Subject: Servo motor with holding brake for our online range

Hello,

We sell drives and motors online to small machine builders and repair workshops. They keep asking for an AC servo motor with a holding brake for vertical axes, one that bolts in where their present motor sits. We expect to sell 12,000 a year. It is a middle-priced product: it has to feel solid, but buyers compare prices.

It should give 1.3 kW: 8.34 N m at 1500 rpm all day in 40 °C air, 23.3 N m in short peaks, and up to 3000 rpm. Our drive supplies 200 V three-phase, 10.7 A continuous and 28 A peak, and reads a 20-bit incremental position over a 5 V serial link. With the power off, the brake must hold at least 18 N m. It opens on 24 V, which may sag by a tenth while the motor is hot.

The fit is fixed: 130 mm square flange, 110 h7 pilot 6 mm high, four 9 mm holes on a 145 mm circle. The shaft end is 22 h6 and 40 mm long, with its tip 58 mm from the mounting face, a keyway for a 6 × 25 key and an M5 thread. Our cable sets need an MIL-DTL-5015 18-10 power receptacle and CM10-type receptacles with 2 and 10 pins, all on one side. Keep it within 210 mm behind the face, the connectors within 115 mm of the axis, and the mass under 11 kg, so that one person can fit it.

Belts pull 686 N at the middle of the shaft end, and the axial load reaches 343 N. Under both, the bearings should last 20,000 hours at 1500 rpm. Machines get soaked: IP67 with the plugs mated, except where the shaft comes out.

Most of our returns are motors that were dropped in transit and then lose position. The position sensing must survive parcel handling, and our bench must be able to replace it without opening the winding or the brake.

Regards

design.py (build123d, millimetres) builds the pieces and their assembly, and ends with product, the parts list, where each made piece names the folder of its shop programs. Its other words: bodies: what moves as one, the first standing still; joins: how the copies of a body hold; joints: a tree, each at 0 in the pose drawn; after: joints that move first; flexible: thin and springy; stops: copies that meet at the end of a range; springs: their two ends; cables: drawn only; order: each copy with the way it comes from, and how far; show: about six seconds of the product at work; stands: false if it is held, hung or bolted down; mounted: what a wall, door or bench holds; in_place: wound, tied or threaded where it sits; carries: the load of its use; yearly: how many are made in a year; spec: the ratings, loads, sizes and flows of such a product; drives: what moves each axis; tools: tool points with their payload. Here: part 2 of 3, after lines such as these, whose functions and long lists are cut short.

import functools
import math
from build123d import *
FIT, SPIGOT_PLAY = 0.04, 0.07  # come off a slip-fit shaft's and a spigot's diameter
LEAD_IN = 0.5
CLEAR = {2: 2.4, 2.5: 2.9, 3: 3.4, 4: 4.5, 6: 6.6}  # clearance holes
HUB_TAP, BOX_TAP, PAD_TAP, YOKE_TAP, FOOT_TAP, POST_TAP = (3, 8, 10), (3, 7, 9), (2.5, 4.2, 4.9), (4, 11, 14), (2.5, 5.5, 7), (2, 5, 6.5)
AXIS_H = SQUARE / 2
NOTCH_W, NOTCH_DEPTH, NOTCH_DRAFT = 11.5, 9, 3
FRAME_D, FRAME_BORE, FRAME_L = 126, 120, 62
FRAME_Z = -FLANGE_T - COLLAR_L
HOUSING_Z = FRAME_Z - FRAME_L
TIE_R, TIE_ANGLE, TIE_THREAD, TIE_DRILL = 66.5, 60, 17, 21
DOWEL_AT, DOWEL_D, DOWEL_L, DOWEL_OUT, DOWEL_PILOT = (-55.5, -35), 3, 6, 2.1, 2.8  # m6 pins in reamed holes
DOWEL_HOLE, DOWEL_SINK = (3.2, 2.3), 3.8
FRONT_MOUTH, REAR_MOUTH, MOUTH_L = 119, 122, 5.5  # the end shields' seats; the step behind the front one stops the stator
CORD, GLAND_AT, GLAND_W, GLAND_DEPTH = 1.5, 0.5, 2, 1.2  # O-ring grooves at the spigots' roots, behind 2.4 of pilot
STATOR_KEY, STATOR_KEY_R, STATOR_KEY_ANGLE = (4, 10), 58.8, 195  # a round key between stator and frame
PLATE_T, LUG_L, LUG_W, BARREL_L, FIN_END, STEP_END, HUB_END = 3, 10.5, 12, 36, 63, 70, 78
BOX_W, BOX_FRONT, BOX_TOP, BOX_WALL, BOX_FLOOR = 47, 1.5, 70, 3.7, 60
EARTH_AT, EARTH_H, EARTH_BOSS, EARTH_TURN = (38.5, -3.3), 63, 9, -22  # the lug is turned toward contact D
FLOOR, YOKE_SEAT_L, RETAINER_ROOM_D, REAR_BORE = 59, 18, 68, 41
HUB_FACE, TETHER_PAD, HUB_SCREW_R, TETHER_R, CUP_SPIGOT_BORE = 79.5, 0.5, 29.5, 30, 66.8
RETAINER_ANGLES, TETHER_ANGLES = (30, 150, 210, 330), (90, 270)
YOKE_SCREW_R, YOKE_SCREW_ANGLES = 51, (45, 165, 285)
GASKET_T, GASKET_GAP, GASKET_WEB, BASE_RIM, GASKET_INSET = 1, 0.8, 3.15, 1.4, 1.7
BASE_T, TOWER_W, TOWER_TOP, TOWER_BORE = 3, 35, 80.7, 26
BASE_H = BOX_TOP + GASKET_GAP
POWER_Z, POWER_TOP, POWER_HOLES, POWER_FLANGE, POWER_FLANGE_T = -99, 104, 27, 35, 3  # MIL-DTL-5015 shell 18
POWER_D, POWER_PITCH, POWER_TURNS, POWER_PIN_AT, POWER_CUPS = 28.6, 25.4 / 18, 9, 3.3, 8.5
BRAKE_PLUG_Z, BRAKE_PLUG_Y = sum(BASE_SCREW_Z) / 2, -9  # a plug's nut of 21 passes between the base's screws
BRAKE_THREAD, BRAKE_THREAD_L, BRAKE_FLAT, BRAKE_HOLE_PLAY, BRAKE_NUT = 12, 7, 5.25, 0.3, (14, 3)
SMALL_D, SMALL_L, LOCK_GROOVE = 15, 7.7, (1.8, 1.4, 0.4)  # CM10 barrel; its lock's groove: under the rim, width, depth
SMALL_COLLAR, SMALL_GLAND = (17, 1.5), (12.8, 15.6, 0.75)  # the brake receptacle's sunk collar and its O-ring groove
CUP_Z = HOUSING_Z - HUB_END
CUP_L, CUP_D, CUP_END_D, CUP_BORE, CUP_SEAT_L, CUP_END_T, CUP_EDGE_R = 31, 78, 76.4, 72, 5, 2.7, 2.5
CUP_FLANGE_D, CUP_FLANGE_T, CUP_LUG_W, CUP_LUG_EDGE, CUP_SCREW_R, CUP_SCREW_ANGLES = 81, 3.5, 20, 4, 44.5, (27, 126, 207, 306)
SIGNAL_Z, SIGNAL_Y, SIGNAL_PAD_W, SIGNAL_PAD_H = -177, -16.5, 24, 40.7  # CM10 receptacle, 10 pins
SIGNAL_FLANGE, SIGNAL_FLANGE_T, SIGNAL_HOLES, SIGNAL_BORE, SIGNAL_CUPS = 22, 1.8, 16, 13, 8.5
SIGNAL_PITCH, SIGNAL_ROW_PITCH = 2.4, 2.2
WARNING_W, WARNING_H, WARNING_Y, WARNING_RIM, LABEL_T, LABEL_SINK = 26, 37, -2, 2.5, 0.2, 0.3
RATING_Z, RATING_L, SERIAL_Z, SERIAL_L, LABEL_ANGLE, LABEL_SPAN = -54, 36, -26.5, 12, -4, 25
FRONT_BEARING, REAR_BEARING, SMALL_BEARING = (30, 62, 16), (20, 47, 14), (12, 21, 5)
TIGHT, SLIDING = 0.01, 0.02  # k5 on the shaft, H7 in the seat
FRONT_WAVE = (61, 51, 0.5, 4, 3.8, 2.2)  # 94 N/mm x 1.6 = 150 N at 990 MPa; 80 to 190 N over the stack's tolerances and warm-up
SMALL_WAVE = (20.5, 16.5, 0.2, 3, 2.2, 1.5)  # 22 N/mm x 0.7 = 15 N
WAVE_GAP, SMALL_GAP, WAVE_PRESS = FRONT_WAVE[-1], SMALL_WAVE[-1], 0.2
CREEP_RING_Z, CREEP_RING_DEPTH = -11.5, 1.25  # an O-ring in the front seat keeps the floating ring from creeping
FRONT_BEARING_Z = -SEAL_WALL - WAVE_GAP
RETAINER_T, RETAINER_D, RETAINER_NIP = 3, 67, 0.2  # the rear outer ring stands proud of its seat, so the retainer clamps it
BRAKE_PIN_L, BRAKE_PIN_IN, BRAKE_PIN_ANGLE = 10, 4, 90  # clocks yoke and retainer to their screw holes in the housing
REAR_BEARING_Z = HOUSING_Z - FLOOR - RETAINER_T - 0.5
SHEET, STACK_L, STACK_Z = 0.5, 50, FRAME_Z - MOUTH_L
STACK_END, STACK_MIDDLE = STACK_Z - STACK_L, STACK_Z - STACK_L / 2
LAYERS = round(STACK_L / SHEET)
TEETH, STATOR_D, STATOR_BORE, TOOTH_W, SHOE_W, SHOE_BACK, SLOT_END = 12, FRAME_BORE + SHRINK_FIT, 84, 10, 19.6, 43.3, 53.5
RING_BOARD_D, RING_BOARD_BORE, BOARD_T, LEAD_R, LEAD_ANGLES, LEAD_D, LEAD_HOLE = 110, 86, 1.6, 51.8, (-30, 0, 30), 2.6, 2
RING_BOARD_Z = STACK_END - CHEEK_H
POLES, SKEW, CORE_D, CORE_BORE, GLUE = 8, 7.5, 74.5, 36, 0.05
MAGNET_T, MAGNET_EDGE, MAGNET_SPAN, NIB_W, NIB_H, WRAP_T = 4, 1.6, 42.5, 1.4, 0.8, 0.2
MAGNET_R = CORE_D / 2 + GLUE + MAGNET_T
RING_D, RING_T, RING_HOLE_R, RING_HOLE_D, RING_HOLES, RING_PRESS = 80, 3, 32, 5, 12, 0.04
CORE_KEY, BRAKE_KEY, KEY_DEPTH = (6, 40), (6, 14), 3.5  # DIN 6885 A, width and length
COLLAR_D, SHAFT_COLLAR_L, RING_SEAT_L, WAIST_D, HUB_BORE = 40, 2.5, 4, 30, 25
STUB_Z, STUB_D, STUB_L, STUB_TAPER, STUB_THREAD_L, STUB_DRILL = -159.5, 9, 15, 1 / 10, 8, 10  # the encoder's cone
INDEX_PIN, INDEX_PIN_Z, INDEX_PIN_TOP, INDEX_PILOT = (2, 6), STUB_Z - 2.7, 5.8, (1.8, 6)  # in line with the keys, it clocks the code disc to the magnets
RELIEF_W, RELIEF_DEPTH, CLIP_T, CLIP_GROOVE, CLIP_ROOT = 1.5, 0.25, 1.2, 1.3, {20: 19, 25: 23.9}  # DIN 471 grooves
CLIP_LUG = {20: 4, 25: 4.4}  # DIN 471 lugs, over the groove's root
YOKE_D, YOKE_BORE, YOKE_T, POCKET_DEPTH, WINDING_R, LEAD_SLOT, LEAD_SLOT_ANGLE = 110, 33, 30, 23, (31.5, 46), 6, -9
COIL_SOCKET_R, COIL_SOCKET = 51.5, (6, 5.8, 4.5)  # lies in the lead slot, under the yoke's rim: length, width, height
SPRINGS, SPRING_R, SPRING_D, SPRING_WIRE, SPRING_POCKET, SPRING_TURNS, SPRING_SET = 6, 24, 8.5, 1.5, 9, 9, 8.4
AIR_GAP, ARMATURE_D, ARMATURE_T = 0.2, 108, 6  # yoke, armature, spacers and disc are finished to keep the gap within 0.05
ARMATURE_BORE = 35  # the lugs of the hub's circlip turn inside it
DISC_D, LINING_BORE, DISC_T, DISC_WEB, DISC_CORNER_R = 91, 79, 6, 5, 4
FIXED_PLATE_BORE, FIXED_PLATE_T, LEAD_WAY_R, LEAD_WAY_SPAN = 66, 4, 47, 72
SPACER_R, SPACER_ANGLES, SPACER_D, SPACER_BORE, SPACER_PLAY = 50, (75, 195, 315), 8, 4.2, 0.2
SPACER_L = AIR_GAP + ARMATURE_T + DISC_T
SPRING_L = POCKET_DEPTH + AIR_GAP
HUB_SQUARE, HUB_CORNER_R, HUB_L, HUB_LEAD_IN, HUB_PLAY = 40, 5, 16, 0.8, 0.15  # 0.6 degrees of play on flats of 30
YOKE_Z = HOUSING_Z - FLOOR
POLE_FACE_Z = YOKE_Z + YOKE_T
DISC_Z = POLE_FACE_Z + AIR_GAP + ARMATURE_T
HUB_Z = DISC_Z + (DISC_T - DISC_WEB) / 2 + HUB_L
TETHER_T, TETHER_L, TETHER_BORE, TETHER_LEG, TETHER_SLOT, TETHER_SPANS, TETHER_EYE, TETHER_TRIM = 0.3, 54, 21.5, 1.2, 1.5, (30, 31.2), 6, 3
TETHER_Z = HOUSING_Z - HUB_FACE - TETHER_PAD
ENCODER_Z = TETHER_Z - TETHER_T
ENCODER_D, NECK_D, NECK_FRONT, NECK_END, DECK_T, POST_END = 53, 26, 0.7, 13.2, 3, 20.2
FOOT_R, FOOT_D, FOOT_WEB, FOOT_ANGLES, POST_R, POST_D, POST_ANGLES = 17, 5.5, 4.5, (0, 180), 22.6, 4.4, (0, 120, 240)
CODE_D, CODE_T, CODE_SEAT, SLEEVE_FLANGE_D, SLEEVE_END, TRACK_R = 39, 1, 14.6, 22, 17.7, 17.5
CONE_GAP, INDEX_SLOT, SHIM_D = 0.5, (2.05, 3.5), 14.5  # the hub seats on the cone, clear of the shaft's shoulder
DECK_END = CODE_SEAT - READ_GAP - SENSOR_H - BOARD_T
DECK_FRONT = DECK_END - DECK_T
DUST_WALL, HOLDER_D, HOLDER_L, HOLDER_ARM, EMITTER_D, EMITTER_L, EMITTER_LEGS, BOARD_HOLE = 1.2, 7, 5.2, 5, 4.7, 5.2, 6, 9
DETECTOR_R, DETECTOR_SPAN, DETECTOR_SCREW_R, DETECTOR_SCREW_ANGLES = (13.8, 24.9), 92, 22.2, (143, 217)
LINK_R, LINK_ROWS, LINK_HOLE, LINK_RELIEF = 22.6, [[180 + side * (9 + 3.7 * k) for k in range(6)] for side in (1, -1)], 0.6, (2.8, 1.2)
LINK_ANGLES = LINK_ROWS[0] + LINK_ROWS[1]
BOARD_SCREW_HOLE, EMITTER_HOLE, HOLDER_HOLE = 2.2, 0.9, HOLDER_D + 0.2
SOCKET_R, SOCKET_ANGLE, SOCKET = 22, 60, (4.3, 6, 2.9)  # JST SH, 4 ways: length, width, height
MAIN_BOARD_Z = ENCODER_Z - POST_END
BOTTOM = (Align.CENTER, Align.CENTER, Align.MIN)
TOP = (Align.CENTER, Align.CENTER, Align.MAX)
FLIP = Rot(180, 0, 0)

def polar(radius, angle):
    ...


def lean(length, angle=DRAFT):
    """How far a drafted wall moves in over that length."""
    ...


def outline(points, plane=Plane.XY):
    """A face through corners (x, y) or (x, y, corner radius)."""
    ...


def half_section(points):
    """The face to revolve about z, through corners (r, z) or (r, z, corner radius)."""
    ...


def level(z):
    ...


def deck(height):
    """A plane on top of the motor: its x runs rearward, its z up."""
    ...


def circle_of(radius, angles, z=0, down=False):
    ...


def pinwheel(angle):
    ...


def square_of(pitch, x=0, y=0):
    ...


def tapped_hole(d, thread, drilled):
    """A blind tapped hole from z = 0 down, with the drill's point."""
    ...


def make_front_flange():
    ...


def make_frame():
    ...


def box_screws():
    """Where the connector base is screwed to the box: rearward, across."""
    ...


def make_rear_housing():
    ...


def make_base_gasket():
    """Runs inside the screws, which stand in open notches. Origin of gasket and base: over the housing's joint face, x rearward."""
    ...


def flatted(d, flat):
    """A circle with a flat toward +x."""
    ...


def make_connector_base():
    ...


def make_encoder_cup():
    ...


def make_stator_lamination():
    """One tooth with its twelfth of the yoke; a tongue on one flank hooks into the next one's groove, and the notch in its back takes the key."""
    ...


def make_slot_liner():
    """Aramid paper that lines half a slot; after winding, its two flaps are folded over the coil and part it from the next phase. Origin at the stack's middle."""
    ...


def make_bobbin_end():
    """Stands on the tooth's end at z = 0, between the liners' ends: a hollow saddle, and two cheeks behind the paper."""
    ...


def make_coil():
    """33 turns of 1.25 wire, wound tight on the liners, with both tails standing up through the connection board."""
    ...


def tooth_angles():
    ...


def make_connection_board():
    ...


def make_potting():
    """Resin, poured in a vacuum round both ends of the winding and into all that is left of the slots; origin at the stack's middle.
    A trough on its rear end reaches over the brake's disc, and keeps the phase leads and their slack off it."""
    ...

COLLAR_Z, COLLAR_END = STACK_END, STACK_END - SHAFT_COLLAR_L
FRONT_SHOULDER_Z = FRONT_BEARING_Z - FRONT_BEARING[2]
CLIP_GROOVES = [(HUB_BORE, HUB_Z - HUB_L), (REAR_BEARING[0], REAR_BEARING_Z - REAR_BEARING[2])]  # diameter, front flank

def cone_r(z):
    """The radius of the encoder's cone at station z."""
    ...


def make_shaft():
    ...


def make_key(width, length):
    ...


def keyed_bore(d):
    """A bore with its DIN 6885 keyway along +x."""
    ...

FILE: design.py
def make_rotor_lamination():
    """The nibs between the magnets lie half the skew off the keyway: the rear half of the stack is turned over."""
    with BuildPart() as lamination:
        with BuildSketch():
            Circle(CORE_D / 2)
            with PolarLocations(CORE_D / 2, POLES, 180 / POLES + SKEW / 2):
                RectangleRounded(2 * NIB_H, NIB_W, 0.3)
            add(keyed_bore(CORE_BORE), mode=Mode.SUBTRACT)
        extrude(amount=SHEET)
    return lamination.part


def make_balance_ring():
    with BuildPart() as ring:
        with BuildSketch():
            Circle(RING_D / 2)
            Circle((CORE_BORE - FIT - RING_PRESS) / 2, mode=Mode.SUBTRACT)
            with PolarLocations(RING_HOLE_R, RING_HOLES):
                Circle(RING_HOLE_D / 2, mode=Mode.SUBTRACT)
        extrude(amount=RING_T)
        chamfer([e for e in ring.edges().filter_by(GeomType.CIRCLE).group_by(Axis.Z)[0] if RING_HOLE_D < e.radius < RING_HOLE_R], LEAD_IN)
    return ring.part


def make_magnet():
    inner, half = CORE_D / 2 + GLUE, MAGNET_SPAN / 2
    with BuildPart() as magnet:
        with BuildSketch():
            with BuildLine():
                seat = ThreePointArc(polar(inner, -half), (inner, 0), polar(inner, half))
                crown = ThreePointArc(polar(inner + MAGNET_EDGE, -half), (MAGNET_R, 0), polar(inner + MAGNET_EDGE, half))
                Line(seat @ 0, crown @ 0)
                Line(seat @ 1, crown @ 1)
            make_face()
        extrude(amount=STACK_L / 2)
    return magnet.part


def make_sleeve(bore, d, length):
    """A plain ring or tube standing on z = 0."""
    with BuildPart() as sleeve:
        with BuildSketch():
            Circle(d / 2)
            Circle(bore / 2, mode=Mode.SUBTRACT)
        extrude(amount=length)
    return sleeve.part


def make_bearing_ring(size, outer):
    """The inner ring, or the outer one with balls and seals."""
    bore, d, width = size
    split, edge, dip = bore / 2 + 0.16 * (d - bore), min(1, width / 16), 0.3
    lip = d / 2 - 0.13 * (d - bore)
    with BuildPart() as ring:
        if outer:
            side = [(split + 0.1, dip), (lip, dip), (lip, 0), (d / 2 - edge, 0), (d / 2, edge)]
        else:
            side = [(bore / 2, edge), (bore / 2 + edge, 0), (split, 0)]
        revolve(half_section(side + [(r, width - z) for r, z in side[::-1]]), Axis.Z)
    return ring.part


def make_wave_washer(d, bore, thickness, waves, free, fitted):
    """Pressed down from its free height, and drawn a little into the bearing that it preloads."""
    rise = (fitted + WAVE_PRESS - thickness) / 2
    rims = [Edge.make_spline([Vector(*polar(r, a), rise * (1 + math.cos(math.radians(waves * a)))) for a in range(0, 360, 5)], periodic=True) for r in (bore / 2, d / 2)]
    with BuildPart() as washer:
        add(Solid.extrude(Face.make_surface_from_curves(*rims), (0, 0, thickness)))
    return washer.part


def make_circlip(d):
    """DIN 471, as it sits in its groove."""
    bore, lug = CLIP_ROOT[d] / 2, CLIP_LUG[d] / 2
    with BuildPart() as clip:
        with BuildSketch():
            with Locations((-0.5, 0)):
                Circle(bore + 2.2)
            with Locations(circle_of(bore + lug, (-13, 13))):
                Circle(lug)
                Circle(1, mode=Mode.SUBTRACT)
            Circle(bore, mode=Mode.SUBTRACT)
            with Locations((bore, 0)):
                Rectangle(8, 2, mode=Mode.SUBTRACT)
        extrude(amount=CLIP_T)
    return clip.part


def make_bearing_retainer():
    with BuildPart() as retainer:
        add(make_sleeve(REAR_BORE, RETAINER_D, RETAINER_T))
        with Locations(circle_of(HUB_SCREW_R, RETAINER_ANGLES)):
            Hole(3 / 2)
        with Locations(polar(HUB_SCREW_R, BRAKE_PIN_ANGLE)):
            Hole(DOWEL_HOLE[0] / 2)
    return retainer.part


# ---------------------------------------------------------------- brake

def yoke_pockets():
    """Winding groove, slot for its leads, and spring pockets: all of one depth."""
    with BuildSketch() as pockets:
        Circle(WINDING_R[1])
        Circle(WINDING_R[0], mode=Mode.SUBTRACT)
        with PolarLocations(YOKE_D / 2 - 4, 1, LEAD_SLOT_ANGLE):
            Rectangle(14, LEAD_SLOT)
        with PolarLocations(SPRING_R, SPRINGS):
            Circle(SPRING_POCKET / 2)
    return pockets.sketch


def make_brake_yoke():
    with BuildPart() as yoke:
        add(make_sleeve(YOKE_BORE, YOKE_D - 2 * FIT, YOKE_T))
        chamfer(yoke.edges().filter_by(GeomType.CIRCLE).group_by(Axis.Z)[0].sort_by(SortBy.RADIUS)[-1], 1)
        extrude(level(YOKE_T) * yoke_pockets(), -POCKET_DEPTH, mode=Mode.SUBTRACT)
        with Locations(circle_of(YOKE_SCREW_R, YOKE_SCREW_ANGLES, 0, down=True) + circle_of(SPACER_R, SPACER_ANGLES, YOKE_T)):
            add(tapped_hole(*YOKE_TAP), mode=Mode.SUBTRACT)
        with Locations(polar(HUB_SCREW_R, BRAKE_PIN_ANGLE)):
            Cylinder(DOWEL_D / 2, BRAKE_PIN_IN, align=BOTTOM, mode=Mode.SUBTRACT)
            Cylinder(DOWEL_PILOT / 2, BRAKE_PIN_IN + 1, align=BOTTOM, mode=Mode.SUBTRACT)
    return yoke.part


def make_armature():
    """Three forks ride on the spacers, which take the torque."""
    with BuildPart() as armature:
        with BuildSketch():
            Circle(ARMATURE_D / 2)
            Circle(ARMATURE_BORE / 2, mode=Mode.SUBTRACT)
            with PolarLocations(SPACER_R + SPACER_D / 2, 3, SPACER_ANGLES[0]):
                SlotCenterToCenter(SPACER_D, SPACER_D + SPACER_PLAY, mode=Mode.SUBTRACT)
        extrude(amount=ARMATURE_T)
    return armature.part


def make_fixed_plate():
    """Its rim is cut back at the top, where the phase leads pass."""
    with BuildPart() as plate:
        with BuildSketch() as sketch:
            Circle(YOKE_D / 2)
            add(outline([(0, 0), polar(YOKE_D, -LEAD_WAY_SPAN / 2), polar(YOKE_D, LEAD_WAY_SPAN / 2)]), mode=Mode.SUBTRACT)
            Circle(LEAD_WAY_R)
            fillet([v for v in sketch.vertices() if v.X > 0 and abs(v.Y) > 1], 2.5)
            Circle(FIXED_PLATE_BORE / 2, mode=Mode.SUBTRACT)
        extrude(amount=FIXED_PLATE_T)
        with Locations(circle_of(SPACER_R, SPACER_ANGLES)):
            Hole(CLEAR[4] / 2)
    return plate.part


def disc_square(less=0):
    """The friction disc's hole for the hub, or a smaller one by less a side."""
    with BuildSketch() as square:
        RectangleRounded(HUB_SQUARE + HUB_PLAY - 2 * less, HUB_SQUARE + HUB_PLAY - 2 * less, DISC_CORNER_R - less, rotation=45)
    return square.sketch


def make_friction_disc():
    """Clamped on centre in the finished brake; its lead-in and the hub's catch 1.3."""
    sink = (DISC_T - DISC_WEB) / 2
    side = [(0, sink), (LINING_BORE / 2 - 1, sink), (LINING_BORE / 2, 0), (DISC_D / 2 - lean(DISC_T / 2, 2), 0)]
    with BuildPart() as disc:
        revolve(half_section([*side, (DISC_D / 2, DISC_T / 2), *[(r, DISC_T - z) for r, z in side[::-1]]]), Axis.Z)
        extrude(disc_square(), DISC_T, mode=Mode.SUBTRACT)
        chamfer([e for z in (sink, DISC_T - sink) for e in disc.edges().filter_by_position(Axis.Z, z - 0.01, z + 0.01) if not e.is_closed], LEAD_IN)
    return disc.part


def hub_outline():
    with BuildSketch() as square:
        RectangleRounded(HUB_SQUARE, HUB_SQUARE, HUB_CORNER_R, rotation=45)
    return square.sketch


def make_brake_hub():
    with BuildPart() as hub:
        extrude(hub_outline(), HUB_L)
        chamfer(hub.edges().group_by(Axis.Z)[0], HUB_LEAD_IN)
        extrude(keyed_bore(HUB_BORE), HUB_L, mode=Mode.SUBTRACT)
    return hub.part


# ---------------------------------------------------------------- encoder

def make_tether():
    """A flat cardan spring. The feet hang on legs along y and the screws on legs along x, with a stiff plate between:
    2900 N m a radian against turning, but under 400 N/mm across the shaft and 15 N/mm along it."""
    width, rim = 2 * FOOT_R + TETHER_LEG, TETHER_L / 2
    foot_slot, eye = (TETHER_EYE - TETHER_LEG) / 2 + 1, TETHER_R + TETHER_EYE / 2 - rim + TETHER_LEG
    with BuildPart() as tether:
        with BuildSketch():
            RectangleRounded(width, TETHER_L, 1)
            Circle(TETHER_BORE / 2, mode=Mode.SUBTRACT)
            with PolarLocations(FOOT_R - (TETHER_LEG + foot_slot) / 2, 2, FOOT_ANGLES[0]):
                RectangleRounded(foot_slot, TETHER_SPANS[0], 0.7, mode=Mode.SUBTRACT)
            with PolarLocations(FOOT_R, 2, FOOT_ANGLES[0]):
                Circle(TETHER_EYE / 2)
                Circle(CLEAR[2.5] / 2, mode=Mode.SUBTRACT)
            with PolarLocations(rim - TETHER_LEG - TETHER_SLOT / 2, 2, TETHER_ANGLES[0]):
                SlotOverall(TETHER_SPANS[1], TETHER_SLOT, rotation=90, mode=Mode.SUBTRACT)
            with PolarLocations(rim - TETHER_LEG + eye / 2, 2, TETHER_ANGLES[0]):
                RectangleRounded(eye, 2 * TETHER_EYE - 1, 3)
            # slots, to trim the encoder onto the poles
            for angle in TETHER_ANGLES:
                SlotArc(CenterArc((0, 0), TETHER_R, angle - TETHER_TRIM, 2 * TETHER_TRIM), CLEAR[3], mode=Mode.SUBTRACT)
        extrude(amount=TETHER_T)
    return tether.part


def encoder_skin():
    """A deck with the bearings' neck, two webbed feet in front and three posts behind."""
    neck, rim = NECK_D / 2, ENCODER_D / 2
    with BuildPart() as skin:
        revolve(half_section([(0, -NECK_FRONT), (neck, -NECK_FRONT), (neck + lean(DECK_FRONT, 2), -DECK_FRONT, 0.8), (rim, -DECK_FRONT),
                              (rim, -DECK_END), (neck + 0.2, -DECK_END, 0.5), (neck, -NECK_END), (0, -NECK_END)]), Axis.Z)
        with Locations(circle_of(FOOT_R, FOOT_ANGLES)):
            Cone(FOOT_D / 2 + lean(DECK_FRONT, 2), FOOT_D / 2, DECK_FRONT, align=TOP)
        with BuildSketch(level(-DECK_FRONT)):
            Rectangle(2 * FOOT_R, FOOT_WEB, rotation=FOOT_ANGLES[0])
        extrude(amount=DECK_FRONT - NECK_FRONT, taper=2)
        with Locations(circle_of(POST_R, POST_ANGLES, -DECK_END)):
            Cone(POST_D / 2, POST_D / 2 + lean(POST_END - DECK_END, 1.7), POST_END - DECK_END, align=TOP)
        # relief under the links' solder joints
        with BuildSketch(level(-DECK_END)):
            for row in LINK_ROWS:
                SlotArc(CenterArc((0, 0), LINK_R, min(row), max(row) - min(row)), LINK_RELIEF[0])
        extrude(amount=LINK_RELIEF[1], taper=8, mode=Mode.SUBTRACT)
    return skin.part


def encoder_bore():
    """Corners of the seat for the pair of bearings, from its shoulder to its mouth."""
    seat, shoulder = (SMALL_BEARING[1] + SLIDING) / 2, 2 * SMALL_BEARING[2] + SMALL_GAP - NECK_END
    return [(seat - 1, -NECK_FRONT), (seat - 1, shoulder), (seat, shoulder), (seat, 0.3 - NECK_END), (seat + 0.3, -NECK_END)]


def make_encoder_housing():
    with BuildPart() as housing:
        add(encoder_skin())
        revolve(half_section([(0, -NECK_FRONT), *encoder_bore(), (0, -NECK_END)]), Axis.Z, mode=Mode.SUBTRACT)
        with Locations(circle_of(FOOT_R, FOOT_ANGLES)):
            add(tapped_hole(*FOOT_TAP), mode=Mode.SUBTRACT)
        with Locations(circle_of(POST_R, POST_ANGLES, -POST_END, down=True)):
            add(tapped_hole(*POST_TAP), mode=Mode.SUBTRACT)
        with Locations(circle_of(DETECTOR_SCREW_R, DETECTOR_SCREW_ANGLES)):
            Hole(2 / 2)
    return housing.part


HUB_MOUTH, CONE_END = STUB_Z - CONE_GAP - ENCODER_Z, STUB_Z - STUB_L - CONE_GAP - ENCODER_Z


def encoder_hub_sides():
    """Corners of the hub's outside, from its front and from its rear to the disc's flange."""
    r, flange, front = (SMALL_BEARING[0] - SLIDING) / 2, SLEEVE_FLANGE_D / 2, HUB_MOUTH
    nose = SMALL_BEARING[0] / 2 - 0.05  # room to centre the disc by its track, within 3 um, before its glue is cured
    return ([(r - 0.3, front), (r, front - 0.3), (r, -NECK_END), (r + 1.2, -NECK_END), (r + 1.2, -NECK_END - 0.4), (flange, -NECK_END - 0.4)],
            [(nose - 0.3, -SLEEVE_END), (nose, 0.3 - SLEEVE_END), (nose, -CODE_SEAT), (flange, -CODE_SEAT)])


def encoder_hub_bore():
    """Corners of the hub's cone, from its floor to its mouth."""
    r = cone_r(ENCODER_Z + HUB_MOUTH - 0.3)
    return [(cone_r(ENCODER_Z + CONE_END), CONE_END), (r, HUB_MOUTH - 0.3), (r + 0.3, HUB_MOUTH)]


def make_encoder_hub():
    """The slot in its mouth takes the shaft's pin; the disc's index is set in line with it."""
    front, rear = encoder_hub_sides()
    with BuildPart() as hub:
        revolve(half_section([*front, *rear[::-1], (CLEAR[4] / 2, -SLEEVE_END), (CLEAR[4] / 2, CONE_END), *encoder_hub_bore()]), Axis.Z)
        with Locations((SMALL_BEARING[0] / 2, 0, HUB_MOUTH)):
            Box(SMALL_BEARING[0] / 2, *INDEX_SLOT, align=TOP, mode=Mode.SUBTRACT)
    return hub.part


def make_dust_ring():
    """Closes the optics between deck and main board, and holds the emitter over the disc; z = 0 is the board's face."""
    rim, height = ENCODER_D / 2, POST_END - DECK_END
    inner = rim - DUST_WALL
    with BuildPart() as ring:
        revolve(half_section([(inner - lean(height, 1), 0), (rim + lean(height, 1), 0), (rim, height), (inner, height)]), Axis.Z)
        with Locations(((-TRACK_R - inner - 0.3) / 2, 0)):
            Box(inner + 0.3 - TRACK_R, HOLDER_ARM, DUST_WALL, align=BOTTOM)
        with Locations((-TRACK_R, 0)):
            Cone(HOLDER_D / 2, HOLDER_D / 2 - 0.1, HOLDER_L - BOARD_T, align=BOTTOM)
            Cone(HOLDER_D / 2 - 0.05, HOLDER_D / 2, BOARD_T, align=TOP)
            Hole(EMITTER_D / 2 + 0.05)
    return ring.part


def make_emitter():
    """A TO-46 can with its collimating lens toward +z, its flange behind z = 0 and its legs formed forward to the board."""
    with BuildPart() as lamp:
        revolve(half_section([(0, -1), (2.7, -1), (2.7, 0), (EMITTER_D / 2, 0), (EMITTER_D / 2, EMITTER_L - 1.4), (2, EMITTER_L - 1.4),
                              (2, EMITTER_L, 1.3), (0, EMITTER_L)]), Axis.Z)
        for side in (-1, 1):
            leg = [(1, -0.9), (1, -2.5), (EMITTER_LEGS + 0.25, -2.5), (EMITTER_LEGS + 0.25, BOARD_T + 0.5),
                   (EMITTER_LEGS - 0.25, BOARD_T + 0.5), (EMITTER_LEGS - 0.25, -2), (1.5, -2), (1.5, -0.9)]
            extrude(outline([(side * y, z) for y, z in leg], Plane.YZ), 0.25, both=True)
    return lamp.part


def rearward(radius, angles):
    """Places on a board that is turned over to carry its parts toward the rear."""
    return [polar(radius, -a) for a in angles]


def make_main_board():
    with BuildPart() as board:
        with BuildSketch():
            Circle(ENCODER_D / 2)
            Circle(BOARD_HOLE / 2, mode=Mode.SUBTRACT)
            for places, d in (([(-TRACK_R, 0)], HOLDER_HOLE), (rearward(POST_R, POST_ANGLES), BOARD_SCREW_HOLE), (rearward(LINK_R, LINK_ANGLES), LINK_HOLE),
                              ([(-TRACK_R, side * EMITTER_LEGS) for side in (-1, 1)], EMITTER_HOLE)):
                with Locations(places):
                    Circle(d / 2, mode=Mode.SUBTRACT)
        extrude(amount=BOARD_T)
    return board.part


def make_detector_board():
    inner, outer = DETECTOR_R
    with BuildPart() as board:
        with BuildSketch():
            Circle(outer)
            Circle(inner, mode=Mode.SUBTRACT)
            add(outline([(0, 0), polar(2 * outer, 180 - DETECTOR_SPAN / 2), polar(2 * outer, 180 + DETECTOR_SPAN / 2)]), mode=Mode.INTERSECT)
            for places, d in ((rearward(DETECTOR_SCREW_R, DETECTOR_SCREW_ANGLES), BOARD_SCREW_HOLE), (rearward(LINK_R, LINK_ANGLES), LINK_HOLE)):
                with Locations(places):
                    Circle(d / 2, mode=Mode.SUBTRACT)
        extrude(amount=BOARD_T)
    return board.part


def make_connector(size, plug):
    """The keyed socket, mouth toward +x, or the plug that sits tight in it."""
    length, width, height = size
    with BuildPart() as part:
        if not plug:
            Box(length, width, height, align=BOTTOM)
        with Locations((1.5, 0, height / 2)):
            Box(length + 1, width - 1 + (FIT if plug else 0), height - 1, mode=Mode.ADD if plug else Mode.SUBTRACT)
            with Locations((0, 1, height / 2 - 0.5)):
                Box(length + 1, 0.6, 0.5, mode=Mode.ADD if plug else Mode.SUBTRACT)
    return part.part


# ---------------------------------------------------------------- receptacles, seals, labels, screws

def flange_plate(width, pitch, screw):
    with BuildSketch() as plate:
        RectangleRounded(width, width, (width - pitch) / 2 - 0.5)
        with Locations(square_of(pitch)):
            Circle(CLEAR[screw] / 2, mode=Mode.SUBTRACT)
    return plate.sketch


def make_flange_gasket(width, pitch, screw, bore):
    with BuildPart() as gasket:
        extrude(flange_plate(width, pitch, screw), GASKET_T)
        Hole(bore / 2)
    return gasket.part


POWER_SEAT, SIGNAL_SEAT, BRAKE_SEAT = TOWER_TOP + GASKET_GAP, SIGNAL_PAD_H + GASKET_GAP, BASE_H + BASE_T
BRAKE_PINS, BRAKE_CUPS = [(0, -2), (0, 2)], BRAKE_THREAD_L + 2
POWER_INSERT, SIGNAL_INSERT, BRAKE_INSERT = (3 - POWER_CUPS, 6), (2.5 - SIGNAL_CUPS, 2), (-BRAKE_THREAD_L, 0.2)  # lower and upper face
# Seen from the plug with the key (+x) at the top, insert 18-10 is lettered clockwise from the key,
# and the CM10's contacts count from right to left in rows of three, four and three
POWER_PINS = {letter: (x * POWER_PIN_AT, y * POWER_PIN_AT) for letter, x, y in (("A", 1, -1), ("B", -1, -1), ("C", -1, 1), ("D", 1, 1))}
SIGNAL_PINS = dict(enumerate([(row * SIGNAL_ROW_PITCH, (k - (count - 1) / 2) * SIGNAL_PITCH) for row, count in ((1, 3), (0, 4), (-1, 3)) for k in range(count)], 1))


def make_power_receptacle():
    """Shell and insert; the barrel's thread is 1 1/8-18 UNEF."""
    r, top, (low, floor) = POWER_D / 2, POWER_TOP - POWER_SEAT, POWER_INSERT
    ridges = [(r - deep, 6.2 + (k + along) * POWER_PITCH) for k in range(POWER_TURNS) for deep, along in ((0, 0.1), (0.6, 0.5), (0, 0.9))]
    with BuildPart() as shell:
        extrude(flange_plate(POWER_FLANGE, POWER_HOLES, 3), POWER_FLANGE_T)
        revolve(half_section([(0, low), (12.5, low), (12.5, 1), (r - 0.8, 1), (r - 0.8, 5), (r, 5.8), *ridges, (r, top - 2.6), (r - 0.9, top - 1.8),
                              (r - 0.9, top), (12.2, top), (12.2, floor), (0, floor)]), Axis.Z)
        with Locations((11.8, 0, floor)):
            Box(1.8, 2, top - 7, align=BOTTOM)
        with Locations(*POWER_PINS.values()):
            Hole(1.2)
    return shell.part


def small_barrel(foot, floor):
    """Corners of a CM10 barrel that stands on z = foot, with the groove in which the plug's one-touch lock catches."""
    r, top, (under, width, depth) = SMALL_D / 2, foot + SMALL_L, LOCK_GROOVE
    return [(r, foot), (r, top - under - width), (r - depth, top - under - width), (r - depth, top - under), (r, top - under),
            (r, top - 0.4), (r - 0.4, top), (r - 1.2, top), (r - 1.2, floor), (0, floor)]


def make_signal_receptacle():
    low, floor = SIGNAL_INSERT
    with BuildPart() as shell:
        extrude(flange_plate(SIGNAL_FLANGE, SIGNAL_HOLES, 2.5), SIGNAL_FLANGE_T)
        revolve(half_section([(0, low), (6.3, low), (6.3, SIGNAL_FLANGE_T), *small_barrel(SIGNAL_FLANGE_T, floor)]), Axis.Z)
        with Locations((SMALL_D / 2 - 1.4, 0, floor)):
            Box(1, 1.4, SMALL_L - 1.2, align=BOTTOM)
        with Locations(*SIGNAL_PINS.values()):
            Hole(0.4)
    return shell.part


def make_brake_receptacle():
    """Its collar lies flush in the plate, on an O-ring; a flat on its shank keys it, and a nut holds it from below."""
    (low, floor), (collar, height), (inner, outer, depth) = BRAKE_INSERT, SMALL_COLLAR, SMALL_GLAND
    with BuildPart() as shell:
        revolve(half_section([(0, -height), (inner / 2, -height), (inner / 2, depth - height), (outer / 2, depth - height), (outer / 2, -height),
                              (collar / 2, -height), (collar / 2, 0), *small_barrel(0, floor)]), Axis.Z)
        extrude(level(low) * flatted(BRAKE_THREAD, BRAKE_FLAT), -low - height)
        with Locations((SMALL_D / 2 - 1.4, 0, floor)):
            Box(1, 1.4, SMALL_L - 1.2, align=BOTTOM)
        with Locations(BRAKE_PINS):
            Hole(0.5)
    return shell.part


def make_panel_nut():
    with BuildPart() as nut:
        with BuildSketch():
            RegularPolygon(BRAKE_NUT[0] / 2, 6, major_radius=False, rotation=30)
            Circle(BRAKE_THREAD / 2, mode=Mode.SUBTRACT)
        extrude(amount=BRAKE_NUT[1])
    return nut.part


def make_contact(d, below, above, insert):
    """A pin whose solder cup and collar bear on the two faces of its insert."""
    r, collar = d / 2, 0.7 * d
    with BuildPart() as pin:
        revolve(half_section([(0, -below), (collar, -below), (collar, insert[0]), (r, insert[0]), (r, insert[1]), (collar, insert[1]),
                              (collar, insert[1] + 0.5), (r, insert[1] + 0.5), (r, above, 0.4 * d), (0, above)]), Axis.Z)
    return pin.part


def make_ring_lug(hole, d, thickness, barrel):
    """A crimped ring terminal, barrel toward -x."""
    with BuildPart() as lug:
        with BuildSketch():
            Circle(d / 2)
            with Locations((-d / 2, 0)):
                Rectangle(2 * barrel, barrel + 0.2)
            Circle(hole / 2, mode=Mode.SUBTRACT)
        extrude(amount=thickness)
        with Locations((-(d + barrel + 1) / 2, 0, barrel / 2 + 0.1)):
            Cylinder(barrel / 2, barrel, rotation=(0, 90, 0))
    return lug.part


def make_o_ring(bore, cord):
    with BuildPart() as ring:
        Torus((bore + cord) / 2, cord / 2)
    return ring.part


def make_frame_label(length):
    r = FRAME_D / 2
    with BuildPart() as label:
        revolve(half_section([(r, -length / 2), (r + LABEL_T, -length / 2), (r + LABEL_T, length / 2), (r, length / 2)]), Axis.Z, LABEL_SPAN)
    return label.part


def make_warning_label():
    with BuildPart() as label:
        with BuildSketch():
            RectangleRounded(WARNING_H, WARNING_W, 1)
        extrude(amount=LABEL_T)
    return label.part


def make_cap_screw(d, length):
    head, key = {3: (5.5, 2.5), 4: (7, 3), 6: (10, 5)}[d]
    with BuildPart() as screw:
        revolve(half_section([(0, -length), (0.4 * d, -length), (d / 2, 0.1 * d - length), (d / 2, 0), (head / 2, 0), (head / 2, 0.9 * d), (0.45 * head, d), (0, d)]), Axis.Z)
        with BuildSketch(level(d)):
            RegularPolygon(key / 2, 6, major_radius=False)
        extrude(amount=-0.55 * d, mode=Mode.SUBTRACT)
    return screw.part


def make_pan_screw(d, length):
    head, height = {2: (4, 1.6), 2.5: (5, 2.1), 3: (5.6, 2.4), 4: (8, 3.1)}[d]
    with BuildPart() as screw:
        revolve(half_section([(0, -length), (0.4 * d, -length), (d / 2, 0.1 * d - length), (d / 2, 0), (head / 2, 0), (head / 2, height, 0.55 * height), (0, height)]), Axis.Z)
        with BuildSketch(level(height)):
            for turn in (0, 90):
                Rectangle(0.55 * head, 0.12 * head, rotation=turn)
        extrude(amount=-0.6 * height, mode=Mode.SUBTRACT)
    return screw.part


def make_button_screw(d, length):
    head, height, key = {4: (7.6, 2.2, 2.5)}[d]
    with BuildPart() as screw:
        revolve(half_section([(0, -length), (0.4 * d, -length), (d / 2, 0.1 * d - length), (d / 2, 0), (head / 2, 0), (head / 2, height, 0.85 * height), (0, height)]), Axis.Z)
        with BuildSketch(level(height)):
            RegularPolygon(key / 2, 6, major_radius=False)
        extrude(amount=-0.6 * height, mode=Mode.SUBTRACT)
    return screw.part


def make_dowel(d, length):
    with BuildPart() as dowel:
        Cylinder(d / 2, length, align=BOTTOM)
        chamfer(dowel.edges().filter_by(GeomType.CIRCLE), d / 10)
    return dowel.part


# ---------------------------------------------------------------- assembly

MOTOR = Location(Plane(origin=(0, 0, AXIS_H), x_dir=(0, 0, 1), z_dir=(1, 0, 0)))
KEYWAY_ANGLE = 90

EARTH_LUG, SHIELD_LUG = (4.3, 8, 0.8, 3.4), (3.2, 5.5, 0.5, 2.2)  # hole, outside, thickness, barrel
WASHER_T, SMALL_WASHER_T, SEAL_WASHER_T, EARTH_WASHER_T = 1.6, 0.7, 1, 0.5
POCKET_FLOOR_Z, SHIM_Z = POLE_FACE_Z - POCKET_DEPTH, ENCODER_Z - NECK_END + SMALL_BEARING[2]
GASKET_SINK = (GASKET_T - GASKET_GAP) / 2


def at(z, angle=0, radius=0):
    return MOTOR * Rot(0, 0, angle) * Pos(radius, 0, z)


def on_top(height, back=0, across=0, origin=HOUSING_Z):
    """A place on top of the motor, so far behind the station origin."""
    return MOTOR * Pos(0, 0, origin) * deck(height).location * Pos(back, across)


if __name__ == "__main__":
    stator_lamination, rotor_lamination, balance_ring = make_stator_lamination(), make_rotor_lamination(), make_balance_ring()
    slot_liner, bobbin_end, coil, magnet = make_slot_liner(), make_bobbin_end(), make_coil(), make_magnet()
    spring = make_sleeve(SPRING_D - 2 * SPRING_WIRE, SPRING_D, SPRING_L)
    spacer = make_sleeve(SPACER_BORE, SPACER_D, SPACER_L)
    small_inner, small_outer = make_bearing_ring(SMALL_BEARING, False), make_bearing_ring(SMALL_BEARING, True)
    dowel = make_dowel(DOWEL_D, DOWEL_L)
    tie_screw, tie_washer, small_washer = make_cap_screw(6, 25), make_sleeve(6.1, 9.9, WASHER_T), make_sleeve(3.1, 5.9, SMALL_WASHER_T)
    seal_washer = make_sleeve(4, 7, SEAL_WASHER_T)
    plate_screw, yoke_screw, retainer_screw, cup_screw = make_button_screw(4, 25), make_cap_screw(4, 12), make_cap_screw(3, 20), make_cap_screw(3, 10)
    long_screw, base_screw, tether_screw = make_pan_screw(3, 20), make_pan_screw(3, 10), make_pan_screw(3, 6)
    signal_screw, foot_screw, board_screw = make_pan_screw(2.5, 6), make_pan_screw(2.5, 5), make_pan_screw(2, 4)
    power_pin, signal_pin = make_contact(2.4, POWER_CUPS, 19.5, POWER_INSERT), make_contact(0.8, SIGNAL_CUPS, 7, SIGNAL_INSERT)
    brake_pin = make_contact(1, BRAKE_CUPS, 5.2, BRAKE_INSERT)
    power_corners = square_of(POWER_HOLES, HOUSING_Z - POWER_Z)
    small_seats = (SHIM_Z + SMALL_GAP, ENCODER_Z - NECK_END)
    power_face = POWER_SEAT + POWER_FLANGE_T

    assembly = Compound(children=[
        at(HOUSING_Z) * make_rear_housing(),  # Rear housing-1
        at(0) * make_front_flange(),  # Front flange-1
        at(FRAME_Z) * make_frame(),  # Frame-1
        at(CUP_Z) * make_encoder_cup(),  # Encoder cup-1
        at(FRAME_Z - GLAND_AT - GLAND_W / 2) * make_o_ring(FRONT_MOUTH - 2 * CORD, CORD),  # Flange O-ring-1
        at(HOUSING_Z + GLAND_AT + GLAND_W / 2) * make_o_ring(REAR_MOUTH - 2 * CORD, CORD),  # Housing O-ring-1
        at(CUP_Z - GLAND_AT - GLAND_W / 2) * make_o_ring(CUP_BORE - 2 * CORD, CORD),  # Cup O-ring-1
        *[at(z) * Pos(DOWEL_AT) * dowel for z in (FRAME_Z + DOWEL_OUT - DOWEL_L, HOUSING_Z - DOWEL_OUT)],  # Dowel
        *[at(-NOTCH_DEPTH, a, TIE_R) * tie_washer for a in pinwheel(TIE_ANGLE)],  # Frame washer
        *[at(HOUSING_Z - LUG_L, a, TIE_R) * FLIP * tie_washer for a in pinwheel(TIE_ANGLE)],  # Frame washer
        *[at(WASHER_T - NOTCH_DEPTH, a, TIE_R) * tie_screw for a in pinwheel(TIE_ANGLE)],  # Frame screw
        *[at(HOUSING_Z - LUG_L - WASHER_T, a, TIE_R) * FLIP * tie_screw for a in pinwheel(TIE_ANGLE)],  # Frame screw
        *[at(CUP_Z - CUP_FLANGE_T, a, CUP_SCREW_R) * FLIP * cup_screw for a in CUP_SCREW_ANGLES],  # Cup screw

        *[at(STACK_END + k * SHEET, a) * stator_lamination for a in tooth_angles() for k in range(LAYERS)],  # Stator lamination
        *[at(STACK_MIDDLE, a) * side * slot_liner for a in tooth_angles() for side in (Location(), FLIP)],  # Slot liner
        *[place * bobbin_end for a in tooth_angles() for place in (at(STACK_Z, a), at(STACK_END, a) * FLIP)],  # Bobbin end
        *[at(STACK_MIDDLE, a) * coil for a in tooth_angles()],  # Coil
        at(RING_BOARD_Z) * FLIP * make_connection_board(),  # Connection board-1
        at(STACK_MIDDLE) * make_potting(),  # Potting-1
        at(STACK_END, STATOR_KEY_ANGLE, STATOR_KEY_R) * make_dowel(*STATOR_KEY),  # Stator key-1

        at(0, KEYWAY_ANGLE) * make_shaft(),  # Shaft-1
        at(STACK_MIDDLE, KEYWAY_ANGLE, CORE_BORE / 2 - KEY_DEPTH) * make_key(*CORE_KEY),  # Core key-1
        *[at(STACK_END + (k + 1) * SHEET, KEYWAY_ANGLE) * FLIP * rotor_lamination for k in range(LAYERS // 2)],  # Rotor lamination
        *[at(STACK_MIDDLE + k * SHEET, KEYWAY_ANGLE) * rotor_lamination for k in range(LAYERS // 2)],  # Rotor lamination
        *[place * balance_ring for place in (at(COLLAR_END, KEYWAY_ANGLE) * FLIP, at(STACK_Z, KEYWAY_ANGLE))],  # Balance ring
        *[at(z, KEYWAY_ANGLE + skew + k * 360 / POLES) * magnet for z, skew in ((STACK_END, -SKEW / 2), (STACK_MIDDLE, SKEW / 2)) for k in range(POLES)],  # Magnet
        at(STACK_END) * make_sleeve(2 * MAGNET_R, 2 * (MAGNET_R + WRAP_T), STACK_L),  # Magnet wrap-1
        at(FRONT_SHOULDER_Z) * make_bearing_ring(FRONT_BEARING, False),  # Front bearing inner-1
        at(FRONT_SHOULDER_Z) * make_bearing_ring(FRONT_BEARING, True),  # Front bearing outer-1
        at(FRONT_BEARING_Z - WAVE_PRESS) * make_wave_washer(*FRONT_WAVE),  # Wave washer-1
        at(CREEP_RING_Z) * make_o_ring(FRONT_BEARING[1], CORD),  # Bearing O-ring-1
        at(REAR_BEARING_Z - REAR_BEARING[2]) * make_bearing_ring(REAR_BEARING, False),  # Rear bearing inner-1
        at(REAR_BEARING_Z - REAR_BEARING[2]) * make_bearing_ring(REAR_BEARING, True),  # Rear bearing outer-1
        at(CLIP_GROOVES[1][1] - CLIP_T, KEYWAY_ANGLE) * make_circlip(REAR_BEARING[0]),  # Bearing circlip-1
        at(REAR_BEARING_Z) * make_bearing_retainer(),  # Bearing retainer-1
        *[at(HOUSING_Z - HUB_FACE, a, HUB_SCREW_R) * FLIP * retainer_screw for a in RETAINER_ANGLES],  # Retainer screw

        at(YOKE_Z) * make_brake_yoke(),  # Brake yoke-1
        at(YOKE_Z + BRAKE_PIN_IN - BRAKE_PIN_L, BRAKE_PIN_ANGLE, HUB_SCREW_R) * make_dowel(DOWEL_D, BRAKE_PIN_L),  # Brake pin-1
        at(POCKET_FLOOR_Z) * make_sleeve(2 * WINDING_R[0] + 0.2, 2 * WINDING_R[1] - 0.2, POCKET_DEPTH - 0.5),  # Brake coil-1
        at(POCKET_FLOOR_Z, LEAD_SLOT_ANGLE, COIL_SOCKET_R) * make_connector(COIL_SOCKET, False),  # Coil socket-1
        at(POCKET_FLOOR_Z, LEAD_SLOT_ANGLE, COIL_SOCKET_R) * make_connector(COIL_SOCKET, True),  # Coil plug-1
        *[at(POCKET_FLOOR_Z, k * 360 / SPRINGS, SPRING_R) * spring for k in range(SPRINGS)],  # Brake spring
        *[at(POLE_FACE_Z, a, SPACER_R) * spacer for a in SPACER_ANGLES],  # Brake spacer
        at(POLE_FACE_Z + AIR_GAP) * make_armature(),  # Armature-1
        at(DISC_Z, KEYWAY_ANGLE) * make_friction_disc(),  # Friction disc-1
        at(DISC_Z + DISC_T) * make_fixed_plate(),  # Fixed plate-1
        *[at(DISC_Z + DISC_T + FIXED_PLATE_T, a, SPACER_R) * plate_screw for a in SPACER_ANGLES],  # Plate screw
        *[at(HOUSING_Z - FIN_END, a, YOKE_SCREW_R) * FLIP * seal_washer for a in YOKE_SCREW_ANGLES],  # Sealing washer
        *[at(HOUSING_Z - FIN_END - SEAL_WASHER_T, a, YOKE_SCREW_R) * FLIP * yoke_screw for a in YOKE_SCREW_ANGLES],  # Yoke screw
        at(HUB_Z - HUB_L, KEYWAY_ANGLE) * make_brake_hub(),  # Brake hub-1
        at(HUB_Z - HUB_L / 2, KEYWAY_ANGLE, HUB_BORE / 2 - KEY_DEPTH) * make_key(*BRAKE_KEY),  # Brake key-1
        at(HUB_Z - HUB_L - CLIP_T, KEYWAY_ANGLE + 180) * make_circlip(HUB_BORE),  # Hub circlip-1

        at(INDEX_PIN_Z, KEYWAY_ANGLE) * deck(INDEX_PIN_TOP - INDEX_PIN[1]).location * make_dowel(*INDEX_PIN),  # Index pin-1
        at(ENCODER_Z) * make_tether(),  # Tether-1
        at(ENCODER_Z, TETHER_ANGLES[1], TETHER_R) * Rot(0, 0, -80) * FLIP * make_ring_lug(*SHIELD_LUG),  # Shield lug-1
        *[at(ENCODER_Z - under, a, TETHER_R) * FLIP * tether_screw for a, under in zip(TETHER_ANGLES, (0, SHIELD_LUG[2]))],  # Tether screw
        *[at(TETHER_Z, a, FOOT_R) * foot_screw for a in FOOT_ANGLES],  # Foot screw
        at(ENCODER_Z) * make_encoder_housing(),  # Encoder housing-1
        *[at(z) * small_inner for z in small_seats],  # Encoder bearing inner
        *[at(z) * small_outer for z in small_seats],  # Encoder bearing outer
        at(SHIM_Z) * make_sleeve(SMALL_BEARING[0] + 0.1, SHIM_D, SMALL_GAP),  # Encoder shim-1
        at(SHIM_Z - WAVE_PRESS) * make_wave_washer(*SMALL_WAVE),  # Encoder wave washer-1
        at(ENCODER_Z, KEYWAY_ANGLE) * make_encoder_hub(),  # Encoder hub-1
        at(ENCODER_Z - CODE_SEAT - CODE_T) * make_sleeve(SMALL_BEARING[0], CODE_D, CODE_T),  # Code disc-1
        at(ENCODER_Z - SLEEVE_END) * FLIP * make_cap_screw(4, 10),  # Centre screw-1
        at(ENCODER_Z - DECK_END) * FLIP * make_detector_board(),  # Detector board-1
        at(MAIN_BOARD_Z) * make_dust_ring(),  # Dust ring-1
        at(MAIN_BOARD_Z) * FLIP * make_main_board(),  # Main board-1
        at(MAIN_BOARD_Z - BOARD_T, 0, -TRACK_R) * make_emitter(),  # Emitter-1
        *[at(ENCODER_Z - DECK_END - BOARD_T, a, DETECTOR_SCREW_R) * FLIP * board_screw for a in DETECTOR_SCREW_ANGLES],  # Board screw
        *[at(MAIN_BOARD_Z - BOARD_T, a, POST_R) * FLIP * board_screw for a in POST_ANGLES],  # Board screw
        at(MAIN_BOARD_Z - BOARD_T, SOCKET_ANGLE, SOCKET_R) * FLIP * make_connector(SOCKET, False),  # Board socket-1
        at(MAIN_BOARD_Z - BOARD_T, SOCKET_ANGLE, SOCKET_R) * FLIP * make_connector(SOCKET, True),  # Lead plug-1

        on_top(EARTH_H, *EARTH_AT) * Rot(0, 0, EARTH_TURN) * make_ring_lug(*EARTH_LUG),  # Earth lug-1
        on_top(EARTH_H + EARTH_LUG[2], *EARTH_AT) * make_sleeve(4.3, 8, EARTH_WASHER_T),  # Earth washer-1
        on_top(EARTH_H + EARTH_LUG[2] + EARTH_WASHER_T, *EARTH_AT) * make_pan_screw(4, 8),  # Earth screw-1
        on_top(BOX_TOP - GASKET_SINK) * make_base_gasket(),  # Base gasket-1
        on_top(BASE_H) * make_connector_base(),  # Connector base-1
        on_top(TOWER_TOP - GASKET_SINK, origin=POWER_Z) * make_flange_gasket(POWER_FLANGE, POWER_HOLES, 3, TOWER_BORE),  # Power gasket-1
        on_top(POWER_SEAT, origin=POWER_Z) * make_power_receptacle(),  # Power receptacle-1
        *[on_top(POWER_SEAT, *p, POWER_Z) * power_pin for p in POWER_PINS.values()],  # Power contact
        *[on_top(BRAKE_SEAT, *p) * small_washer for p in box_screws()[2:]],  # Connector washer
        *[on_top(power_face, *p) * small_washer for p in power_corners],  # Connector washer
        *[on_top(BRAKE_SEAT + SMALL_WASHER_T, *p) * base_screw for p in box_screws()[2:]],  # Connector screw
        *[on_top(power_face + SMALL_WASHER_T, *p) * base_screw for p in power_corners[2:]],  # Connector screw
        *[on_top(power_face + SMALL_WASHER_T, *p) * long_screw for p in power_corners[:2]],  # Long connector screw
        on_top(BRAKE_SEAT - SMALL_COLLAR[1] + SMALL_GLAND[2] / 2, 0, BRAKE_PLUG_Y, BRAKE_PLUG_Z) * make_o_ring(13, 1),  # Receptacle O-ring-1
        on_top(BRAKE_SEAT, 0, BRAKE_PLUG_Y, BRAKE_PLUG_Z) * make_brake_receptacle(),  # Brake receptacle-1
        on_top(BASE_H - BRAKE_NUT[1], 0, BRAKE_PLUG_Y, BRAKE_PLUG_Z) * make_panel_nut(),  # Receptacle nut-1
        *[on_top(BRAKE_SEAT, x, BRAKE_PLUG_Y + y, BRAKE_PLUG_Z) * brake_pin for x, y in BRAKE_PINS],  # Brake contact
        on_top(SIGNAL_PAD_H - GASKET_SINK, 0, SIGNAL_Y, SIGNAL_Z) * make_flange_gasket(SIGNAL_FLANGE, SIGNAL_HOLES, 2.5, SIGNAL_BORE),  # Encoder gasket-1
        on_top(SIGNAL_SEAT, 0, SIGNAL_Y, SIGNAL_Z) * make_signal_receptacle(),  # Encoder receptacle-1
        *[on_top(SIGNAL_SEAT, x, SIGNAL_Y + y, SIGNAL_Z) * signal_pin for x, y in SIGNAL_PINS.values()],  # Encoder contact
        *[on_top(SIGNAL_SEAT + SIGNAL_FLANGE_T, *p, SIGNAL_Z) * signal_screw for p in square_of(SIGNAL_HOLES, 0, SIGNAL_Y)],  # Receptacle screw

        at(RATING_Z, LABEL_ANGLE - LABEL_SPAN / 2) * make_frame_label(RATING_L),  # Rating label-1
        at(SERIAL_Z, LABEL_ANGLE - LABEL_SPAN / 2) * make_frame_label(SERIAL_L),  # Serial label-1
        at(CUP_Z - CUP_L + LABEL_SINK) * Pos(0, WARNING_Y) * FLIP * make_warning_label(),  # Warning label-1
    ])


def copies(name, count, first=1):
    return [f"{name}-{k}" for k in range(first, first + count)]


def point(x, y, z):
    """A point given in the motor's axes, in the product's."""
    return [z, -y, AXIS_H + x]


def way(x, y, z):
    return [z, -y, x]


def radial(angle):
    return way(*polar(1, angle), 0)


def put(names, direction, travel):
    return {"put": [names] if isinstance(names, str) else names, "from": direction, "travel": travel}


def wire(d, finish, *stations):
    """A lead through stations (point, direction) in the motor's axes."""
    return {"d": d, "finish": finish, "through": [["housing", point(*p), way(*v)] for p, v in stations]}


def power_cup(letter):
    """The solder cup of that contact of the power receptacle."""
    back, across = POWER_PINS[letter]
    return POWER_SEAT - POWER_CUPS, across, POWER_Z - back


def signal_cup(number):
    """The solder cup of that contact of the encoder's receptacle."""
    back, across = SIGNAL_PINS[number]
    return SIGNAL_SEAT - SIGNAL_CUPS, SIGNAL_Y + across, SIGNAL_Z - back


def phase_lead(angle, letter, finish):
    """From the connection board along the potting's trough to a contact of the power receptacle."""
    start = ((*polar(LEAD_R, angle), RING_BOARD_Z - BOARD_T), (0, 0, -1))
    _, y, z = cup = power_cup(letter)
    end = (cup, (1, 0, 0))
    if not angle:
        return wire(LEAD_D, finish, start, ((LEAD_R + 9, y / 4, z), (1, -0.2, 0)), end)
    side = math.copysign(1, angle)
    return wire(LEAD_D, finish, start, ((48, side * 18, -97), (0.45, -side, -0.2)), ((58, side * 7.5, (POWER_Z + z) / 2), (1, -0.6 * side, (z - POWER_Z) / 15)), end)


def earth_lead():
    """From contact D down to the barrel of the earth lug."""
    back, across = polar(1, EARTH_TURN)
    barrel = [((EARTH_H + 1.8, EARTH_AT[1] - reach * across, HOUSING_Z - EARTH_AT[0] + reach * back), (0, across, -back)) for reach in (9.3, 7.9)]
    return wire(LEAD_D, "green plastic", (power_cup("D"), (-1, 0, 0)), *barrel)


def brake_leads(y):
    """From the brake's coil to its socket, and from the plug to the receptacle's contact at y."""
    out, z = (*polar(1, LEAD_SLOT_ANGLE), 0), POCKET_FLOOR_Z + COIL_SOCKET[2] / 2
    coil, socket, plug = [((*polar(r, LEAD_SLOT_ANGLE + y / 2), z), out) for r in (WINDING_R[1] - 0.1, COIL_SOCKET_R - 3, COIL_SOCKET_R + 5)]
    contact = ((BRAKE_SEAT - BRAKE_CUPS, BRAKE_PLUG_Y + y, BRAKE_PLUG_Z), (1, 0, 0))
    return [wire(1.4, "yellow plastic", *ends) for ends in ((coil, socket), (plug, contact))]


def signal_core(pad, contact, rise, finish):
    """From a way of the main board's plug round the encoder to a contact of its receptacle; the board is turned over, so pad 1 lies at the greatest angle."""
    z, side = MAIN_BOARD_Z - BOARD_T - SOCKET[2] / 2, 2.5 - pad
    (x, y), (across_x, across_y) = polar(SOCKET_R + 4.2, SOCKET_ANGLE), polar(side, SOCKET_ANGLE + 90)
    return wire(0.8, finish, ((x + across_x, y + across_y, z), (*polar(1, SOCKET_ANGLE), 0)), ((*polar(32.5 + side, 47), z), (*polar(1, -43), 0)),
                ((*polar(29.5 + side, 5), z), (-0.1, -1, 0)), ((27.5 + side, -7.5, z + rise), (-0.2, -1, rise / 5)), (signal_cup(contact), (1, 0, 0)))


FRONT, REAR, UP, DOWN = [1, 0, 0], [-1, 0, 0], [0, 0, 1], [0, 0, -1]
SEGMENTS = [copies("Stator lamination", LAYERS, 1 + k * LAYERS) for k in range(TEETH)]
ROTOR_STACK = copies("Rotor lamination", LAYERS)
POWER_NAME = "power receptacle MIL-DTL-5015 18-10P, 4 pins, 23 A continuous, 500 V"
BRAKE_NAME = "brake receptacle CM10 type for a keyed panel hole, M12 x 1 shank, 2 pins, 5 A"
SIGNAL_NAME = "encoder receptacle CM10 type, 10 pins, 3 A"
BLACK = "#16181a paint"
IRON = "electrical steel M400-50A"

product = {
    "name": "AC servo motor 1.3 kW with holding brake",
    "yearly": 12000,
    "pieces": {
        "Rear housing": {"folder": "rear_housing", "material": "aluminium A380", "finish": BLACK},
        "Front flange": {"folder": "front_flange", "material": "aluminium A356", "finish": BLACK},
        "Frame": {"folder": "frame", "material": "aluminium 6063-T6", "finish": BLACK},
        "Encoder cup": {"folder": "encoder_cup", "material": "aluminium A380", "finish": BLACK},
        "Connector base": {"folder": "connector_base", "material": "aluminium A380", "finish": BLACK},
        "Base gasket": {"folder": "base_gasket", "material": "rubber NBR", "finish": "black rubber"},
        "Stator lamination": {"folder": "stator_lamination", "material": IRON, "finish": "steel"},
        "Bobbin end": {"folder": "bobbin_end", "material": "PBT-GF30 V0", "finish": "white plastic"},
        "Connection board": {"folder": "connection_board", "material": "FR4", "finish": "green plastic"},
        "Shaft": {"folder": "shaft", "material": "steel C45", "finish": "steel"},
        "Rotor lamination": {"folder": "rotor_lamination", "material": IRON, "finish": "steel"},
        "Balance ring": {"folder": "balance_ring", "material": "stainless steel 304", "finish": "stainless steel"},
        "Bearing retainer": {"folder": "bearing_retainer", "material": "steel DC01", "finish": "zinc steel"},
        "Brake yoke": {"folder": "brake_yoke", "material": "sintered steel", "finish": "blackened steel"},
        "Brake spring": {"folder": "brake_spring", "material": "spring steel", "finish": "steel"},
        "Brake spacer": {"folder": "brake_spacer", "material": "sintered stainless steel", "finish": "stainless steel"},
        "Armature": {"folder": "armature", "material": "mild steel S235", "finish": "nickel"},
        "Friction disc": {"folder": "friction_disc", "material": "bakelite", "finish": "#4a3b2a plastic"},  # phenolic friction compound, friction 0.35 and no less than 0.28
        "Fixed plate": {"folder": "fixed_plate", "material": "mild steel S235", "finish": "nickel"},
        "Brake hub": {"folder": "brake_hub", "material": "sintered steel", "finish": "blackened steel"},
        "Tether": {"folder": "tether", "material": "stainless spring steel 301", "finish": "stainless steel"},
        "Encoder housing": {"folder": "encoder_housing", "material": "aluminium A380", "finish": "aluminium"},
        "Encoder hub": {"folder": "encoder_hub", "material": "brass C360", "finish": "brass"},
        "Dust ring": {"folder": "dust_ring", "material": "PBT-GF30", "finish": "black plastic"},
        "Detector board": {"folder": "detector_board", "material": "FR4", "finish": "green plastic"},
        "Main board": {"folder": "main_board", "material": "FR4", "finish": "green plastic"},

        "Coil": {"bought": "enamelled copper wire 1.25 mm, class H, 33 turns", "material": "copper", "finish": "copper", "grams": 56},
        "Brake coil": {"bought": "enamelled copper wire 0.4 mm, 1700 turns, self-bonded and taped: brake coil 24 V 10 W", "material": "copper", "finish": "copper", "grams": 465},
        "Slot liner": {"bought": "aramid slot paper 0.25 mm, class H", "material": "paper", "finish": "#e8dcc0 plastic", "grams": 0.5},
        "Potting": {"bought": "filled epoxy potting resin, class F", "material": "epoxy resin", "finish": "#d8d3c4 plastic", "grams": 96},
        "Magnet": {"bought": "NdFeB N40UH crowned segment magnet 28 x 25 x 4, nickel plated", "material": "steel", "finish": "nickel", "grams": 17.5},
        "Magnet wrap": {"bought": "glass banding tape with epoxy, 0.2 mm", "material": "glass fibre", "finish": "#b5a66a plastic", "grams": 5},
        "Code disc": {"bought": "chrome-on-glass encoder disc 39 x 12 x 1 for the iC-PD3948, 2048 lines with index and commutation tracks",
                      "material": "glass", "finish": "clear", "grams": 2.7},
        "Emitter": {"bought": "point-source infrared LED in a TO-46 can with a collimating lens, beam 1.5 degrees, 850 nm, 50 mA", "material": "steel", "finish": "nickel", "grams": 0.3},
        "Front bearing inner": {"bought": "ball bearing 6206-2RS 30 x 62 x 16", "material": "steel", "finish": "steel", "grams": 55},
        "Front bearing outer": {"bought": "ball bearing 6206-2RS 30 x 62 x 16", "material": "steel", "finish": "steel", "grams": 145},
        "Rear bearing inner": {"bought": "BEARING 6204"},
        "Rear bearing outer": {"bought": "BEARING 6204"},
        "Encoder bearing inner": {"bought": "BEARING 6801"},
        "Encoder bearing outer": {"bought": "BEARING 6801"},
        "Wave washer": {"bought": "wave spring washer 61 x 51 x 0.5 for a 6206 bearing, 4 waves, free height 3.8, 150 N at 2.2",
                        "material": "spring steel", "finish": "blackened steel", "grams": 3.5, "flexible": True},
        "Encoder wave washer": {"bought": "wave spring washer 20.5 x 16.5 x 0.2 for a 6801 bearing, 3 waves, free height 2.2, 15 N at 1.5",
                                "material": "spring steel", "finish": "blackened steel", "grams": 0.2, "flexible": True},
